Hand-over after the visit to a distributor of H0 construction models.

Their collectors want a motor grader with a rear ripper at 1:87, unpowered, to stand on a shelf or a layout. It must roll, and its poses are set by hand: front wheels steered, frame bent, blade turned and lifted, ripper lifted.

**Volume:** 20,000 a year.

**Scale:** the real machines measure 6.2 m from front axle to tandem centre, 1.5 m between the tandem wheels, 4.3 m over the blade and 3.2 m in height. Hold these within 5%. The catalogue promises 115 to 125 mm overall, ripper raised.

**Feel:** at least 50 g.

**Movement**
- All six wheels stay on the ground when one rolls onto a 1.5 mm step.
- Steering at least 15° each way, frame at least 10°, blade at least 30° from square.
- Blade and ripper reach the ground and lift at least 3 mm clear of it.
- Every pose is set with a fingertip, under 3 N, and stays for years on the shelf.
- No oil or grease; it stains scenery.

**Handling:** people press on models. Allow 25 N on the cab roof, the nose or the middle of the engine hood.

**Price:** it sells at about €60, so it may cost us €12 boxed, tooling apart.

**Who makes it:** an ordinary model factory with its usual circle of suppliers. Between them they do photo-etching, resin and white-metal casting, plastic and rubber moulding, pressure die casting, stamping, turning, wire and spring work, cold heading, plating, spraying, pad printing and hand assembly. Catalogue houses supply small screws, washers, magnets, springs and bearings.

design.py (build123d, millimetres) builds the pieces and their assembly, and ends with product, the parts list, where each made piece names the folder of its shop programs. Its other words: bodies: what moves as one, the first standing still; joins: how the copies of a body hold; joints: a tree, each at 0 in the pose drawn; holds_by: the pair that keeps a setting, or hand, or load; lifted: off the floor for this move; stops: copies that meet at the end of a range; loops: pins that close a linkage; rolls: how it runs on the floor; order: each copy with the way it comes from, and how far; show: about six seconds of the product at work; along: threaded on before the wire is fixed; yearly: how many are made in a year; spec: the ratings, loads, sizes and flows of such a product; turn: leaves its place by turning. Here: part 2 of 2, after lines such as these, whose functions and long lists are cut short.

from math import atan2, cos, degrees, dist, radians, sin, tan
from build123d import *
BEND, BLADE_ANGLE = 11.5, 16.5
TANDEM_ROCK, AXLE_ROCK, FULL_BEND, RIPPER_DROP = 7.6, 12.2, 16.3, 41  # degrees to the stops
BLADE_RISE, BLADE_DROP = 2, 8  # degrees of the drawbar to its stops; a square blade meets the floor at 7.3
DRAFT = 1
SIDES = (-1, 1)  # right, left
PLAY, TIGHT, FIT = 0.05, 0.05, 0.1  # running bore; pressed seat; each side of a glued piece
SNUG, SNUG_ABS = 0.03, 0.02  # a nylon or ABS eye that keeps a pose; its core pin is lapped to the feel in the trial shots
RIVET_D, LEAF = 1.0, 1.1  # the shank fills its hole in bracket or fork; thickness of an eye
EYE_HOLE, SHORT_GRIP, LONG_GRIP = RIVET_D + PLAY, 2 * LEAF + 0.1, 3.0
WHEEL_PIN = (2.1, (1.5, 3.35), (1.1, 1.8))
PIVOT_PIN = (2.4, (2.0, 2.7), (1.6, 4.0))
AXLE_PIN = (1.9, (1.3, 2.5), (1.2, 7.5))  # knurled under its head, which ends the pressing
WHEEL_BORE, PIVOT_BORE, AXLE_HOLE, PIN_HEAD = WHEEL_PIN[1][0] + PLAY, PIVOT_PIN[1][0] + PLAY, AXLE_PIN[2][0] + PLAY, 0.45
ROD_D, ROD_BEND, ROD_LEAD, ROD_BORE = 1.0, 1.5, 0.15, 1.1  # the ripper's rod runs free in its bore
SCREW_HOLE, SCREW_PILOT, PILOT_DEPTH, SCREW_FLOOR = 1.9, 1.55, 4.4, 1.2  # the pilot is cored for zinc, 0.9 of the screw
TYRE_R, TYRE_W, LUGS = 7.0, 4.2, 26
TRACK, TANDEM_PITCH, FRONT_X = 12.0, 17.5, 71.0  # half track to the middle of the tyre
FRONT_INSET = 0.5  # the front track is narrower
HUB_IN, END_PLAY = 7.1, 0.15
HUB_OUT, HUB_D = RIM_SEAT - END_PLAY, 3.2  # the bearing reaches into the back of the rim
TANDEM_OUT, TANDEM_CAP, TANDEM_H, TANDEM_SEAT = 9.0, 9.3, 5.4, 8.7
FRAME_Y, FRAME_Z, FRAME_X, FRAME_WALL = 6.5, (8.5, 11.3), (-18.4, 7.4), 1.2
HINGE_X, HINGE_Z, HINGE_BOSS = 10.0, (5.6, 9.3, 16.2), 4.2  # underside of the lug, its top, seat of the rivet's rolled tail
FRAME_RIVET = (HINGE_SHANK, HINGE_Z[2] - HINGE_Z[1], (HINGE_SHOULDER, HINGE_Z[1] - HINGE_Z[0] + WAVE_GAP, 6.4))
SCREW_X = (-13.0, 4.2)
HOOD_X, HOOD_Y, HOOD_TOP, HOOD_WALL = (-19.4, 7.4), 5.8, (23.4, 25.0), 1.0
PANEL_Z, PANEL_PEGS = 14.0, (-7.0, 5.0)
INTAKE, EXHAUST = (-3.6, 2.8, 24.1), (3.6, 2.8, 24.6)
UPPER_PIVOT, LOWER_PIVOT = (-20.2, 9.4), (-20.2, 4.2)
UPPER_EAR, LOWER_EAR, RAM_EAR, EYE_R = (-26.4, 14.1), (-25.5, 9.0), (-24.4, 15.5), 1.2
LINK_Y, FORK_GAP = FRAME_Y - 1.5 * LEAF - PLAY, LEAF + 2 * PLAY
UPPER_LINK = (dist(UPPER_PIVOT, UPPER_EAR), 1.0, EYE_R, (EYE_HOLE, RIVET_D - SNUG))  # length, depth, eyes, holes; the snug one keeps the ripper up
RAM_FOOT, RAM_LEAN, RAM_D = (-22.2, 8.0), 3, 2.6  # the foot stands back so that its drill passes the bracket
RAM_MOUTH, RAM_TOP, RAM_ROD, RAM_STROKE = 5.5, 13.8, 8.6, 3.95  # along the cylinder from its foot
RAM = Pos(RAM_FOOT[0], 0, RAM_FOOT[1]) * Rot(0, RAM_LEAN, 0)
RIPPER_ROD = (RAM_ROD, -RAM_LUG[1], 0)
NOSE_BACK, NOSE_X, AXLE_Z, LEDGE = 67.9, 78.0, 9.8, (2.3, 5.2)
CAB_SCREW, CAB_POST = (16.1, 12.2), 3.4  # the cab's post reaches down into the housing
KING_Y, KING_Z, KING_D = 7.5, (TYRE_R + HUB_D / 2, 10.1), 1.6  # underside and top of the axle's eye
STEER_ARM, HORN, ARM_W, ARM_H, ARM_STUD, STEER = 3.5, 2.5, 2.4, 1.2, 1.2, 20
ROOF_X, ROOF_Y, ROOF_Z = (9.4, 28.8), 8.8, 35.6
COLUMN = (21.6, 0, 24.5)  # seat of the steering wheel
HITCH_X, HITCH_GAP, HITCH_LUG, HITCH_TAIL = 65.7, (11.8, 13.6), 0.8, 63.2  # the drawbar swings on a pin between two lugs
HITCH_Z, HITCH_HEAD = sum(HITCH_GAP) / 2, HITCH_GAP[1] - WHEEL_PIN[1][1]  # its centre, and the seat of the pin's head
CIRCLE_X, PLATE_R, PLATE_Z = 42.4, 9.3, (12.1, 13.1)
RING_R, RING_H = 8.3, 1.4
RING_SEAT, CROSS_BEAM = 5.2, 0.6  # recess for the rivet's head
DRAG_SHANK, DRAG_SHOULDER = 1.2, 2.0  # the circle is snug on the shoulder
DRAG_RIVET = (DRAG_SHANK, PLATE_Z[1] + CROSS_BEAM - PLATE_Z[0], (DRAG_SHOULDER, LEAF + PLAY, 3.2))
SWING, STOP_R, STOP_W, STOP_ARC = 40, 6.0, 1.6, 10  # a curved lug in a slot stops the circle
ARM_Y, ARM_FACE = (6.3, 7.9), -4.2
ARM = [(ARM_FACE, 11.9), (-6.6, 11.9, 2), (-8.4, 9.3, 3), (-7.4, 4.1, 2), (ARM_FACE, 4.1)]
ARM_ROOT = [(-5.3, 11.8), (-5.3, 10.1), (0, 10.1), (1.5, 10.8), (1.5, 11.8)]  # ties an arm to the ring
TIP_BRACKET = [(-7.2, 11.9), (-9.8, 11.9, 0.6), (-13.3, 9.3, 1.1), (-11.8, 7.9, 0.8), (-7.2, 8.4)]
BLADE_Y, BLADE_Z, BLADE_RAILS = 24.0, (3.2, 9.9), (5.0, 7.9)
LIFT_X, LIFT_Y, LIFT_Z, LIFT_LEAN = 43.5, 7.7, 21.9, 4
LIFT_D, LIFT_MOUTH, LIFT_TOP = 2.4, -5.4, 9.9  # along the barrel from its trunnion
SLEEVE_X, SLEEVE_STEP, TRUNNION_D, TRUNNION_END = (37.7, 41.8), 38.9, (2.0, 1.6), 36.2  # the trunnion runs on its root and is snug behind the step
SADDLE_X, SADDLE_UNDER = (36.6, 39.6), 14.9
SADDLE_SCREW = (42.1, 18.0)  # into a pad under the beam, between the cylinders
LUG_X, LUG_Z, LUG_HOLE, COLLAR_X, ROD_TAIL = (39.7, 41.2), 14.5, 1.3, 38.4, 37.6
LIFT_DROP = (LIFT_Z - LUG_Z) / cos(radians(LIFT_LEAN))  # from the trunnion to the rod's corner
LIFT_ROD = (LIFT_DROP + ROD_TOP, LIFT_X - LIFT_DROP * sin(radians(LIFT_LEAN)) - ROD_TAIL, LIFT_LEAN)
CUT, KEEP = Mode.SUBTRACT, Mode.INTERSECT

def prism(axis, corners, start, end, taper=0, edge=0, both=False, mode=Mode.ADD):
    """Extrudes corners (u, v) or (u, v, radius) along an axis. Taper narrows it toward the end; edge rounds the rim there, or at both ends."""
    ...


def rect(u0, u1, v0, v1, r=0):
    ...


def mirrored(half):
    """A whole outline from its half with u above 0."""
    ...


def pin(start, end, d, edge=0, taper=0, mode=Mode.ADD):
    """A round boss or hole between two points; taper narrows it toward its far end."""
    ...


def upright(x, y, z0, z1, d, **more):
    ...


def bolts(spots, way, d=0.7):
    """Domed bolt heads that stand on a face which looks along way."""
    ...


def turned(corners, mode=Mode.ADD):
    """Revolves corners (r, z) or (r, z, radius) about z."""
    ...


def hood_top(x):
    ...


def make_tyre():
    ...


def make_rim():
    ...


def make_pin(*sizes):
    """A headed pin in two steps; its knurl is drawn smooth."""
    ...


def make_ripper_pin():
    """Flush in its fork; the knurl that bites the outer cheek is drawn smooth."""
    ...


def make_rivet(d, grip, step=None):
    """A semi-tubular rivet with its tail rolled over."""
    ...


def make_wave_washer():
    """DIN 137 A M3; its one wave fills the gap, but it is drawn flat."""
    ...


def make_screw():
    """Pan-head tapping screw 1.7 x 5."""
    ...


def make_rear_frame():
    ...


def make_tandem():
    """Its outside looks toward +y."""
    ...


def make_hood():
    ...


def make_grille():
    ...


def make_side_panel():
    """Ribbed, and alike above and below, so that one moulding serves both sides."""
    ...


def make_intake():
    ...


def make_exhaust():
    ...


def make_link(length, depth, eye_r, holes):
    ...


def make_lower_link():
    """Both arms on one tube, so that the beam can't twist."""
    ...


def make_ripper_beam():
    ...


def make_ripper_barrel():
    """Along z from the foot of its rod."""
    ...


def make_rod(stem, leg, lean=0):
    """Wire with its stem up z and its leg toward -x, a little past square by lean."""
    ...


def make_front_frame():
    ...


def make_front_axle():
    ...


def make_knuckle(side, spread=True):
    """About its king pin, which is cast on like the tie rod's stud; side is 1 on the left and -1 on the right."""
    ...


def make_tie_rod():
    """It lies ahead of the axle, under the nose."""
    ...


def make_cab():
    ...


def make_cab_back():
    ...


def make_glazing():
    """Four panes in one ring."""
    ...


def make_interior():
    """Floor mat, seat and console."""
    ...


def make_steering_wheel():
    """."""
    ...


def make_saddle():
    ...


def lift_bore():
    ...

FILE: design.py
def make_lift_barrel():
    """Along z through its trunnion, which is pushed into the saddle; the rod's collar keeps it there."""
    shoulder, step, end = (x - LIFT_X for x in (SLEEVE_X[1] + 0.1, SLEEVE_STEP + 0.2, TRUNNION_END))
    with BuildPart() as yoke:
        Box(-2 * shoulder, 3.3, 4.0)
        fillet(yoke.edges(), 0.55)
        for side in SIDES:
            bolts([(0, side * 1.65, 0)], (0, side, 0))
        pin((shoulder, 0, 0), (step, 0, 0), TRUNNION_D[0], edge=0.15)
        pin((step, 0, 0), (end, 0, 0), TRUNNION_D[1], edge=0.6)
    with BuildPart() as barrel:
        add(yoke.part, rotation=(0, -LIFT_LEAN, 0))
        upright(0, 0, LIFT_MOUTH, LIFT_TOP, LIFT_D, edge=0.3)
        add(lift_bore(), mode=CUT)
    return barrel.part


def make_collar():
    """Pressed on a dry lift rod behind its lug."""
    bore = (ROD_D - TIGHT) / 2
    with BuildPart() as collar:
        turned([(bore, 0), (1.22, 0, 0.2), (1.22, 1.0, 0.2), (bore, 1.0)])
    return collar.part


def make_drawbar():
    z0, z1 = PLATE_Z
    hump = SADDLE_UNDER - (HITCH_X - 38.3) * tan(radians(BLADE_RISE))
    with BuildPart() as crown:
        turned([(0, -0.7), (0.9, -0.7), (1.55, -0.5), (1.55, 0.4), (0.9, 0.7), (0, 0.7)])
    with BuildPart() as drawbar:
        with BuildSketch(Plane.XY.offset(z0)):
            with Locations((CIRCLE_X, 0)):
                Circle(PLATE_R)
            Polygon(*((x, y) for y, x in mirrored([(7.0, CIRCLE_X + 5.5), (3.0, 52.9)])), align=None)
        extrude(amount=z1 - z0)
        fillet(drawbar.faces().sort_by(Axis.Z)[-1].edges(), 0.3)
        prism("z", [(52, -1.5), (HITCH_X + 1.65, -1.5, 1.45), (HITCH_X + 1.65, 1.5, 1.45), (52, 1.5)], z0, z1 + 0.2, edge=0.3)
        with Locations((HITCH_X, 0, HITCH_Z)):  # crowned eye
            add(crown.part)
        prism("z", [(x, y, 0.5) for y, x in mirrored([(5.8, 43.6), (2.9, 52.7)])], z1, z1 + 1.2, edge=0.2)  # A-frame round the circle drive
        prism("z", [(x, y, 0.4) for y, x in mirrored([(4.5, 44.6), (2.2, 51.7)])], z1 + 0.1, z1 + 2, mode=CUT)
        prism("z", rect(LUG_X[0], 44.0, -6.4, 6.4, 0.2), z1, z1 + CROSS_BEAM)  # cross beam
        prism("z", [(x, y, 0.7) for y, x in mirrored([(1.6, 37.0), (4.6, 39.5)])], z0, z1, mode=CUT)
        prism("y", [(36, z0), (36, z1), (38.3, hump), (39.8, hump), (41, z1), (41, z0)], -1, 1)  # stops the lift against the saddle
        prism("y", [(51.2, z0), (51.4, z0 - 0.9, 0.3), (54, z0 - 0.9), (62, z0)], -0.6, 0.6)  # keel
        for y in (-LIFT_Y, LIFT_Y):
            with BuildPart() as lug:
                prism("x", [(y - 1.6, z0), (y - 1.53, LUG_Z + 1.6, 1.48), (y + 1.53, LUG_Z + 1.6, 1.48), (y + 1.6, z0)], *LUG_X)
                prism("z", rect(*LUG_X, y - 2, y + 2), z0, LUG_Z + 2, taper=DRAFT, mode=KEEP)
            pin((LUG_X[0], y, LUG_Z), (LUG_X[1], y, LUG_Z), LUG_HOLE, mode=CUT)
        with BuildSketch(Plane.XY.offset(z0)):
            SlotArc(CenterArc((CIRCLE_X, 0), STOP_R, -STOP_ARC, 2 * STOP_ARC), STOP_W)
        extrude(amount=0.2 - RING_H)
        upright(CIRCLE_X, 0, z0, z1 + CROSS_BEAM, DRAG_SHANK, mode=CUT)
        prism("z", rect(CIRCLE_X, 45, -1.7, 1.7), z1 + CROSS_BEAM, z1 + 2, mode=CUT)  # room for the rolling tool
        upright(HITCH_X, 0, *HITCH_GAP, WHEEL_BORE + 0.25, mode=CUT)  # loose on its pin, to tilt and roll
    return drawbar.part

def make_circle():
    top, slot = PLATE_Z[0], SWING + STOP_ARC - 2  # the slot's wider ends give the last 2 degrees
    with BuildPart() as circle:
        with BuildSketch(Plane.XY.offset(top - RING_H)):
            Circle(RING_R)
            SlotArc(CenterArc((0, 0), STOP_R, -slot, 2 * slot), STOP_W + 0.4, mode=CUT)
            SlotArc(CenterArc((0, 0), 3.2, -SWING, 2 * SWING), 1.8, mode=CUT)
            SlotArc(CenterArc((0, 0), 4.6, 180 - SWING, 2 * SWING), 4.4, mode=CUT)
            Circle((DRAG_SHOULDER - SNUG_ABS) / 2, mode=CUT)
        extrude(amount=RING_H)
        upright(0, 0, top - RING_H, top - LEAF, RING_SEAT, mode=CUT)
        for side in (-1, 1):
            prism("y", ARM, side * ARM_Y[0], side * ARM_Y[1], edge=0.5, both=True)
            prism("y", ARM_ROOT, side * (ARM_Y[0] - 0.9), side * (ARM_Y[1] - 0.1))
            prism("y", TIP_BRACKET, side * 0.25, side * 1.7, edge=0.35, both=True)
        prism("y", [(-7.2, 11.6), (-9.7, 11.6), (-12.4, 9.3), (-11.6, 8.3), (-7.2, 8.7)], -0.7, 0.7)
    return circle.part


def make_blade():
    low, high = BLADE_Z
    mid = (low + high) / 2
    with BuildPart() as blade:
        with BuildSketch(Plane.XZ):
            with BuildLine():
                ThreePointArc((-1.8, high - 0.3), (-2.6, mid), (-1.7, low))
                Polyline((-1.7, low), (-2.4, low), (-3.0, low + 0.5))  # bevelled cutting edge
                ThreePointArc((-3.0, low + 0.5), (-3.6, mid), (-2.8, high))
                Line((-2.8, high), (-1.8, high - 0.3))
            make_face()
        extrude(amount=-BLADE_Y)
        prism("y", [(-2.5, high - 0.3), (-3.2, high - 0.1, 0.3), (-4.3, mid, 6), (-3.3, low + 0.3, 0.3), (-2.4, low + 0.3), (-3.1, mid)], BLADE_Y - 1, BLADE_Y)  # end rib
        for z in BLADE_RAILS:
            prism("x", rect(-1, BLADE_Y - 2.3, z - 0.65, z + 0.65, 0.4), -3, -4.5, edge=0.3)
        bolts([(-3.6 + 0.1 * k * k, BLADE_Y - 1.6, mid + k * 1.2) for k in range(-2, 3)], (-1, 0, 0), 0.55)
        prism("y", [(-2.7, high - 0.1), (-4.3, high - 0.1, 0.6), (-5.3, 7.9, 1), (-4.9, 6.5, 1), (-5.3, 5.0, 1), (-4.8, 3.5, 0.5), (-2.7, 3.6), (-3.2, mid)], ARM_Y[0] - 1.1, ARM_Y[1] + 1.1)  # bracket
        prism("x", rect(ARM_Y[0] - FIT, ARM_Y[1] + FIT, ARM[-1][1], high), ARM_FACE, -6, mode=CUT)  # takes the circle's arm
        split(bisect_by=Plane.XZ, keep=Keep.BOTTOM)
        mirror(about=Plane.XZ)
        prism("x", rect(-14.5, -8.5, mid - 0.45, mid + 0.45), -3.2, -4.4, edge=0.35)  # side-shift rod and its anchor
        prism("x", rect(-15.9, -14.0, 4.1, 8.8, 0.5), -3, -4.9, edge=0.3)
        pin((-4.5, -14.9, mid - 0.3), (-5.6, -14.9, mid - 0.3), 1.5, edge=0.5)
    return blade.part


# The front half turns about the frame hinge; the circle turns on the drawbar.
FRONT = Pos(HINGE_X, 0, 0) * Rot(0, 0, BEND) * Pos(-HINGE_X, 0, 0)
CIRCLE = FRONT * Pos(CIRCLE_X, 0, 0) * Rot(0, 0, BLADE_ANGLE)
WHEELS = [Pos(x, 0, TYRE_R) * Rot(-90 * s, 0, 0) for s in SIDES for x in (-TANDEM_PITCH / 2, TANDEM_PITCH / 2)]
WHEELS += [FRONT * Pos(FRONT_X, -s * FRONT_INSET, TYRE_R) * Rot(-90 * s, 0, 0) for s in SIDES]  # the front axle stands level, all tyres on the floor
LIFTS = [FRONT * Pos(LIFT_X, s * LIFT_Y, LIFT_Z) * Rot(0, LIFT_LEAN, 0) for s in SIDES]


def across(at, y, side):
    """A place on a cross pin, with z pointing to that side."""
    return Pos(at[0], y, at[1]) * Rot(-90 * side, 0, 0)


def link_place(pivot, ear, y):
    return Pos(pivot[0], y, pivot[1]) * Rot(90, 0, degrees(atan2(ear[1] - pivot[1], ear[0] - pivot[0])))


if __name__ == "__main__":
    tyre, rim, tandem, panel, screw = make_tyre(), make_rim(), make_tandem(), make_side_panel(), make_screw()
    wheel_pin, pivot_pin = make_pin(*WHEEL_PIN), make_pin(*PIVOT_PIN)
    short_rivet, long_rivet, ripper_pin = make_rivet(RIVET_D, SHORT_GRIP), make_rivet(RIVET_D, LONG_GRIP), make_ripper_pin()
    upper_link, barrel, rod, collar = make_link(*UPPER_LINK), make_lift_barrel(), make_rod(*LIFT_ROD), make_collar()
    assembly = Compound(children=[
        Location() * make_rear_frame(),  # Rear frame-1
        Location() * make_hood(),  # Hood-1
        Pos(HOOD_X[0], 0, 0) * make_grille(),  # Grille-1
        *[Pos(0, s * HOOD_Y, PANEL_Z) * Rot(90 - 90 * s, 0, 0) * panel for s in SIDES],  # Side panel
        Pos(INTAKE) * make_intake(),  # Air intake-1
        Pos(EXHAUST) * make_exhaust(),  # Exhaust-1
        *[Pos(x, 0, FRAME_Z[1] - SCREW_FLOOR) * Rot(180, 0, 0) * screw for x in SCREW_X],  # Screw
        *[FRONT * Pos(x, 0, z - SCREW_FLOOR) * Rot(180, 0, 0) * screw for x, z in (CAB_SCREW, SADDLE_SCREW)],  # Screw
        *[Pos(0, 0, TYRE_R) * Rot(0, 0, 90 - 90 * s) * tandem for s in SIDES],  # Tandem
        *[across((0, TYRE_R), s * TANDEM_SEAT, s) * pivot_pin for s in SIDES],  # Pivot pin
        FRONT * Pos(NOSE_X, 0, AXLE_Z) * Rot(0, 90, 0) * make_pin(*AXLE_PIN),  # Axle pin-1
        *[w * Pos(0, 0, TRACK) * tyre for w in WHEELS],  # Tyre
        *[w * Pos(0, 0, TRACK) * rim for w in WHEELS],  # Rim
        *[w * Pos(0, 0, HUB_IN) * Rot(180, 0, 0) * wheel_pin for w in WHEELS],  # Stub pin
        FRONT * Pos(HITCH_X, 0, HITCH_HEAD) * Rot(180, 0, 0) * wheel_pin,  # Stub pin-7
        *[link_place(UPPER_PIVOT, UPPER_EAR, s * LINK_Y) * upper_link for s in SIDES],  # Upper link
        link_place(LOWER_PIVOT, LOWER_EAR, 0) * make_lower_link(),  # Lower link-1
        Location() * make_ripper_beam(),  # Ripper beam-1
        RAM * make_ripper_barrel(),  # Ripper barrel-1
        RAM * Rot(0, 0, 90) * make_rod(*RIPPER_ROD),  # Ripper rod-1
        *[across(UPPER_PIVOT, s * FRAME_Y, s) * short_rivet for s in SIDES],  # Short rivet
        across(LOWER_PIVOT, -FRAME_Y, -1) * make_rivet(RIVET_D, 2 * FRAME_Y),  # Link rivet-1
        *[across(LOWER_EAR, s * (LINK_Y + LONG_GRIP / 2), s) * long_rivet for s in SIDES],  # Long rivet
        *[across(UPPER_EAR, s * (LINK_Y + LONG_GRIP / 2), s) * ripper_pin for s in SIDES],  # Ripper pin
        across(RAM_EAR, -LONG_GRIP / 2, -1) * ripper_pin,  # Ripper pin-3
        Pos(HINGE_X, 0, HINGE_Z[1]) * Rot(180, 0, 0) * make_rivet(*FRAME_RIVET),  # Frame rivet-1
        Pos(HINGE_X, 0, HINGE_Z[0]) * Rot(180, 0, 0) * make_wave_washer(),  # Wave washer-1
        FRONT * make_front_frame(),  # Front frame-1
        FRONT * make_cab(),  # Cab-1
        FRONT * make_cab_back(),  # Cab back-1
        FRONT * make_glazing(),  # Glazing-1
        FRONT * make_interior(),  # Interior-1
        FRONT * Pos(COLUMN) * make_steering_wheel(),  # Steering wheel-1
        FRONT * Pos(FRONT_X, 0, 0) * make_front_axle(),  # Front axle-1
        FRONT * Pos(FRONT_X, -KING_Y, 0) * make_knuckle(-1),  # Right knuckle-1
        FRONT * Pos(FRONT_X, KING_Y, 0) * make_knuckle(1),  # Left knuckle-1
        FRONT * Pos(FRONT_X + STEER_ARM, -KING_Y, TYRE_R - LEAF / 2) * Rot(0, 0, 90) * make_tie_rod(),  # Tie rod-1
        FRONT * make_saddle(),  # Saddle-1
        *[place * barrel for place in LIFTS],  # Lift barrel
        *[place * Pos(0, 0, -LIFT_DROP) * rod for place in LIFTS],  # Lift rod
        *[FRONT * Pos(COLLAR_X, s * LIFT_Y, LUG_Z) * Rot(0, 90, 0) * collar for s in SIDES],  # Rod collar
        FRONT * make_drawbar(),  # Drawbar-1
        CIRCLE * Pos(0, 0, PLATE_Z[0]) * Rot(180, 0, 0) * make_rivet(*DRAG_RIVET),  # Drag rivet-1
        CIRCLE * make_circle(),  # Circle-1
        CIRCLE * make_blade(),  # Blade-1
    ])

PAINT, YELLOW, BLACK = "#e9a915 paint", "#e6a41e plastic", "black plastic"
MADE = {
    ("zinc", PAINT): ["Rear frame", "Hood", "Tandem", "Front frame", "Cab", "Cab back", "Front axle", "Right knuckle", "Left knuckle", "Drawbar"],
    ("ABS", YELLOW): ["Rim", "Saddle", "Circle", "Blade"],
    ("ABS", BLACK): ["Grille", "Side panel", "Air intake", "Exhaust", "Interior", "Steering wheel"],
    ("PA6", YELLOW): ["Ripper beam", "Upper link", "Lower link", "Ripper barrel", "Lift barrel", "Rod collar", "Tie rod"],  # nylon fills thin eyes, and bends before it breaks
    ("PS", "clear"): ["Glazing"],
    ("TPE", "black rubber"): ["Tyre"],
    ("cold-heading steel C10C", "nickel"): ["Stub pin", "Pivot pin", "Axle pin", "Ripper pin", "Short rivet", "Long rivet", "Link rivet", "Drag rivet", "Frame rivet"],
    ("stainless spring steel 301", "stainless steel"): ["Lift rod", "Ripper rod"],
}
pieces = {name: {"folder": name.lower().replace(" ", "_"), "material": material, "finish": finish} for (material, finish), names in MADE.items() for name in names}
for name, size in {"Screw": "TAPPING 1.7x5", "Wave washer": "DIN 137 A M3 wave washer, single curve, 3.2 x 6 x 0.4"}.items():
    pieces[name] = {"bought": size}
pieces["Wave washer"].update(material="spring steel", finish="blackened steel")
pieces["Cab"]["inside"] = "black paint"
for name in ("Short rivet", "Long rivet", "Link rivet", "Drag rivet", "Frame rivet", "Right knuckle", "Left knuckle"):
    pieces[name]["set"] = True  # rivet tails are rolled, cast studs spun over


def spot(x, y, z):
    """A point of the front half as it stands."""
    return list((FRONT * Pos(x, y, z)).position)


def way(x, y, z):
    return list(Vector(x, y, z).rotate(Axis.Z, BEND))


def copies(name, *numbers):
    return [f"{name}-{n}" for n in numbers]


def hinge(body, on, at, axis, **more):
    return {"name": body, "type": "hinge", "on": on, "moves": body, "at": at, "axis": axis, **more}


def put(what, side=None, travel=12):
    step = {"put": [what] if isinstance(what, str) else what}
    return {**step, "from": side, "travel": travel} if side else step


def group(name, *steps):
    return {"group": name, "steps": list(steps)}


def flat(at, y=0):
    return [at[0], y, at[1]]


X, Y, UP, DOWN = [1, 0, 0], [0, 1, 0], [0, 0, 1], [0, 0, -1]
AHEAD, ASTERN, LEFT = way(1, 0, 0), way(-1, 0, 0), way(0, 1, 0)
HANDS = [(1, -1, "right"), (2, 1, "left")]
OUTWARD = [list(Plane(w).z_dir) for w in WHEELS]
CARRIERS = ["right tandem"] * 2 + ["left tandem"] * 2 + ["right knuckle", "left knuckle"]
LIFT_WAY, RAM_WAY = list(Plane(LIFTS[0]).z_dir), list(Plane(RAM).z_dir)

product = {
    "name": "Die-cast motor grader, 1:87",
    "yearly": 20000,
    "pieces": pieces,
    "bodies": {
        "rear": ["Rear frame-1"],
        "bend": ["Front frame-1", "Cab-1", "Cab back-1", "Glazing-1", "Interior-1", "Steering wheel-1", "Saddle-1", "Axle pin-1", "Stub pin-7",
                 "Frame rivet-1", "Wave washer-1", *copies("Screw", 3, 4)],
        "axle": ["Front axle-1"],
        "tie rod": ["Tie rod-1"],
        "drawbar": ["Drawbar-1", "Drag rivet-1"],
        "circle": ["Circle-1", "Blade-1"],
        "lower link": ["Lower link-1"],
        "ripper beam": ["Ripper beam-1", *copies("Long rivet", 1, 2), *copies("Ripper pin", 1, 2, 3)],
        "ripper barrel": ["Ripper barrel-1"],
        "ripper rod": ["Ripper rod-1"],
        **{f"wheel {n}": [f"Tyre-{n}", f"Rim-{n}", f"Stub pin-{n}"] for n in range(1, 7)},
        **{f"{hand} {body}": members for n, _, hand in HANDS for body, members in {
            "tandem": [f"Tandem-{n}"], "knuckle": [f"{hand.title()} knuckle-1"], "upper link": [f"Upper link-{n}"],
            "barrel": [f"Lift barrel-{n}"], "rod": [f"Lift rod-{n}", f"Rod collar-{n}"]}.items()},
    },
    "joins": [
        *[[c, "Hood-1", "glue"] for c in ("Grille-1", "Side panel-1", "Side panel-2", "Air intake-1", "Exhaust-1")],
        ["Cab back-1", "Cab-1", "glue"], ["Steering wheel-1", "Interior-1", "glue"], ["Blade-1", "Circle-1", "glue"],
        *[[f"{c}-{n}", f"Rim-{n}", "press"] for c in ("Tyre", "Stub pin") for n in range(1, 7)],
        *[[c, "Rear frame-1", "press"] for c in copies("Pivot pin", 1, 2)],
        *[[c, "Front frame-1", "press"] for c in ("Axle pin-1", "Stub pin-7")],
        *[[c, "Ripper beam-1", "press"] for c in copies("Ripper pin", 1, 2, 3)],
        *[[f"Rod collar-{n}", f"Lift rod-{n}", "press"] for n in (1, 2)],
        *[[c, "Rear frame-1", "stake"] for c in (*copies("Short rivet", 1, 2), "Link rivet-1")],
        *[[c, "Ripper beam-1", "stake"] for c in copies("Long rivet", 1, 2)],
        ["Frame rivet-1", "Front frame-1", "stake"], ["Drag rivet-1", "Drawbar-1", "stake"],
    ],
    "joints": [
        hinge("bend", "rear", [HINGE_X, 0, HINGE_Z[1]], UP, range=[-FULL_BEND - BEND, FULL_BEND - BEND], holds_by=["Wave washer-1", "Rear frame-1"]),
        *[hinge(f"{hand} tandem", "rear", [0, s * HUB_IN, TYRE_R], Y, range=[-TANDEM_ROCK, TANDEM_ROCK], lifted=True) for _, s, hand in HANDS],
        hinge("axle", "bend", spot(FRONT_X, 0, AXLE_Z), AHEAD, range=[-AXLE_ROCK, AXLE_ROCK], lifted=True),
        hinge("right knuckle", "axle", spot(FRONT_X, -KING_Y, KING_Z[0]), UP, name="steer", range=[-STEER, STEER], holds_by=["Right knuckle-1", "Tie rod-1"]),
        hinge("left knuckle", "axle", spot(FRONT_X, KING_Y, KING_Z[0]), UP),
        hinge("tie rod", "right knuckle", spot(FRONT_X + STEER_ARM, -KING_Y, TYRE_R), UP),
        *[hinge(f"wheel {k + 1}", on, list((w * Pos(0, 0, HUB_OUT)).position), Y if k < 4 else LEFT) for k, (w, on) in enumerate(zip(WHEELS, CARRIERS))],
        # The last of the blade's and the ripper's drop lies below the floor, and is reached with the model in the hand
        # A crowned eye, loose on its pin, acts as the ball. Lean and turn are those of the raised blade, and end at the rods' collars
        {"name": "lift", "type": "ball", "on": "bend", "moves": "drawbar", "at": spot(HITCH_X, 0, HITCH_Z), "axis": AHEAD,
         "range": {"tilt": [-BLADE_RISE, BLADE_DROP], "lean": [-2, 2], "turn": [-5, 5]}, "holds_by": ["Lift barrel-1", "Lift rod-1"], "lifted": True},
        *[hinge(f"{hand} barrel", "bend", spot(SLEEVE_X[1], s * LIFT_Y, LIFT_Z), AHEAD, holds_by=[f"Lift barrel-{n}", "Saddle-1"]) for n, s, hand in HANDS],
        *[{"name": f"{hand} rod", "type": "slide", "on": f"{hand} barrel", "moves": f"{hand} rod", "at": spot(LIFT_X, s * LIFT_Y, LIFT_Z), "axis": LIFT_WAY,
           "holds_by": [f"Lift barrel-{n}", f"Lift rod-{n}"]} for n, s, hand in HANDS],
        hinge("circle", "drawbar", spot(CIRCLE_X, 0, PLATE_Z[0]), UP, range=[-SWING - BLADE_ANGLE, SWING - BLADE_ANGLE], holds_by=["Drag rivet-1", "Circle-1"]),
        hinge("right upper link", "rear", flat(UPPER_PIVOT, -LINK_Y), [0, -1, 0], name="ripper", range=[0, RIPPER_DROP], holds_by=["Ripper pin-1", "Upper link-1"], lifted=True),
        hinge("left upper link", "rear", flat(UPPER_PIVOT, LINK_Y), Y),
        hinge("lower link", "rear", flat(LOWER_PIVOT), Y),
        hinge("ripper beam", "right upper link", flat(UPPER_EAR, -LINK_Y), Y),
        hinge("ripper barrel", "ripper beam", flat(RAM_EAR), Y),
        {"name": "ripper rod", "type": "slide", "on": "ripper barrel", "moves": "ripper rod", "at": list((RAM * Pos(0, 0, RAM_ROD)).position), "axis": RAM_WAY},
    ],
    "loops": [
        {"between": ["tie rod", "left knuckle"], "at": spot(FRONT_X + STEER_ARM, KING_Y, TYRE_R), "axis": UP},
        {"between": ["left upper link", "ripper beam"], "at": flat(UPPER_EAR, LINK_Y), "axis": Y},
        {"between": ["lower link", "ripper beam"], "at": flat(LOWER_EAR, LINK_Y), "axis": Y},
        {"between": ["ripper rod", "rear"], "at": flat(RAM_FOOT, -2.2), "axis": Y},
        # Each rod's leg slides, turns and tips in a wide round hole of the drawbar
        *[{"between": [f"{hand} rod", "drawbar"], "type": "slot", "along": AHEAD, "at": spot(sum(LUG_X) / 2, s * LIFT_Y, LUG_Z), "axis": LEFT} for _, s, hand in HANDS],
    ],
    "stops": [
        *[{"joint": "bend", "at": s * FULL_BEND - BEND, "between": ["Front frame-1", "Rear frame-1"]} for s in SIDES],
        *[{"joint": f"{hand} tandem", "at": s * TANDEM_ROCK, "between": [f"Tandem-{n}", "Rear frame-1"]} for n, _, hand in HANDS for s in SIDES],
        *[{"joint": "axle", "at": s * AXLE_ROCK, "between": ["Front axle-1", "Front frame-1"]} for s in SIDES],
        *[{"joint": "steer", "at": -s * STEER, "between": [f"{hand.title()} knuckle-1", "Front axle-1"]} for _, s, hand in HANDS],
        *[{"joint": "circle", "at": s * SWING - BLADE_ANGLE, "between": ["Circle-1", "Drawbar-1"]} for s in SIDES],
        {"joint": "lift.tilt", "at": -BLADE_RISE, "between": ["Drawbar-1", "Saddle-1"]},
        {"joint": "lift.tilt", "at": BLADE_DROP, "between": ["Drawbar-1", "Front frame-1"]},
        {"joint": "ripper", "at": 0, "between": ["Ripper barrel-1", "Grille-1"]},
        {"joint": "ripper", "at": RIPPER_DROP, "between": ["Ripper barrel-1", "Ripper rod-1"]},
    ],
    "rolls": {"along": X, "wheels": [[f"wheel {n}", f"Tyre-{n}"] for n in range(1, 7)]},  # with the frame straight; bent, it runs in a curve
    "spec": {"size": [120.7, None, 34.9],
             "loads": [{"on": c, "newtons": 25, "way": DOWN, "at": at} for c, at in (  # a hand that presses on it
                 ("Hood-1", [-6, 0, hood_top(-6)]), ("Cab-1", spot(18, 0, ROOF_Z)), ("Front frame-1", spot(FRONT_X, 0, 21.9)))]},

    "order": [
        put("Rear frame-1"),
        {"put": ["Ripper rod-1"], "path": [[0, 2.1, 0], [0, 0, 10]]},
        put("Ripper barrel-1", RAM_WAY),
        group("ripper", put("Ripper beam-1"), put([*copies("Upper link", 1, 2), "Lower link-1"], X),
              *[put([f"Long rivet-{n}", f"Ripper pin-{n}"], [0, s, 0]) for n, s, _ in HANDS]),
        put("@ripper", [-1, 0, 0]),
        put(["Short rivet-1", "Link rivet-1", "Ripper pin-3"], [0, -1, 0], 16), put("Short rivet-2", Y),
        group("hood", put("Hood-1"), put("Grille-1", [-1, 0, 0]), put("Side panel-1", [0, -1, 0]), put("Side panel-2", Y), put(["Air intake-1", "Exhaust-1"], UP)),
        put("@hood", UP, 15), put(copies("Screw", 1, 2), DOWN),
        *[group(f"wheel {n}", put(f"Rim-{n}"), put(f"Tyre-{n}", out)) for n, out in enumerate(OUTWARD, 1)],
        *[step for n, s, hand in HANDS for step in (
            group(f"{hand} tandem", put(f"Tandem-{n}"), put(copies("Stub pin", 2 * n - 1, 2 * n), [0, -s, 0]), *(put(f"@wheel {k}", [0, s, 0]) for k in (2 * n - 1, 2 * n))),
            put(f"@{hand} tandem", [0, s, 0]), put(f"Pivot pin-{n}", [0, s, 0]))],
        *[group(f"{hand} knuckle", put(f"{hand.title()} knuckle-1"), put(f"Stub pin-{n + 4}", way(0, -s, 0)), put(f"@wheel {n + 4}", way(0, s, 0))) for n, s, hand in HANDS],
        group("axle", put("Front axle-1"), put("@right knuckle", DOWN, 3), put("@left knuckle", DOWN, 3), put("Tie rod-1", DOWN)),
        group("blade", put("Drawbar-1"), put("Circle-1", DOWN), put("Drag rivet-1", DOWN), put("Blade-1", DOWN)),
        *[group(f"{hand} cylinder", put(f"Lift barrel-{n}"), put(f"Lift rod-{n}", [-v for v in LIFT_WAY])) for n, _, hand in HANDS],
        group("front", put("Front frame-1"), put("Saddle-1", DOWN), put("Screw-4", DOWN), {"put": ["@blade"], "path": [way(-4.3, 0, 0), [0, 0, -15]]}, put("Stub pin-7", DOWN),
              put("@axle", DOWN), put("Axle pin-1", AHEAD),
              *[put(f"@{hand} cylinder", AHEAD, 8) for _, _, hand in HANDS], put(copies("Rod collar", 1, 2), ASTERN, 4)),
        put("@front", UP, 30), put("Wave washer-1", DOWN), put("Frame rivet-1", DOWN, 14),
        group("inside", put("Interior-1"), put("Steering wheel-1", UP), put("Glazing-1", UP, 20)),
        group("cab", put("Cab-1"), put("@inside", ASTERN, 20), put("Cab back-1", ASTERN)),
        put("@cab", UP), put("Screw-3", DOWN),
    ],
    "show": [
        {"move": {"bend": -BEND, "circle": -50}, "seconds": 1},
        {"move": {"lift.tilt": 4.7, "ripper": 35}, "seconds": 1},
        {"move": {"roll": 45}, "seconds": 1.5},
        {"move": {"lift.tilt": 0, "ripper": 0}, "seconds": 1},
        {"move": {"steer": 18, "bend": 0, "circle": 0}, "seconds": 1},
        {"move": {"steer": 0}, "seconds": 0.5},
    ],
}
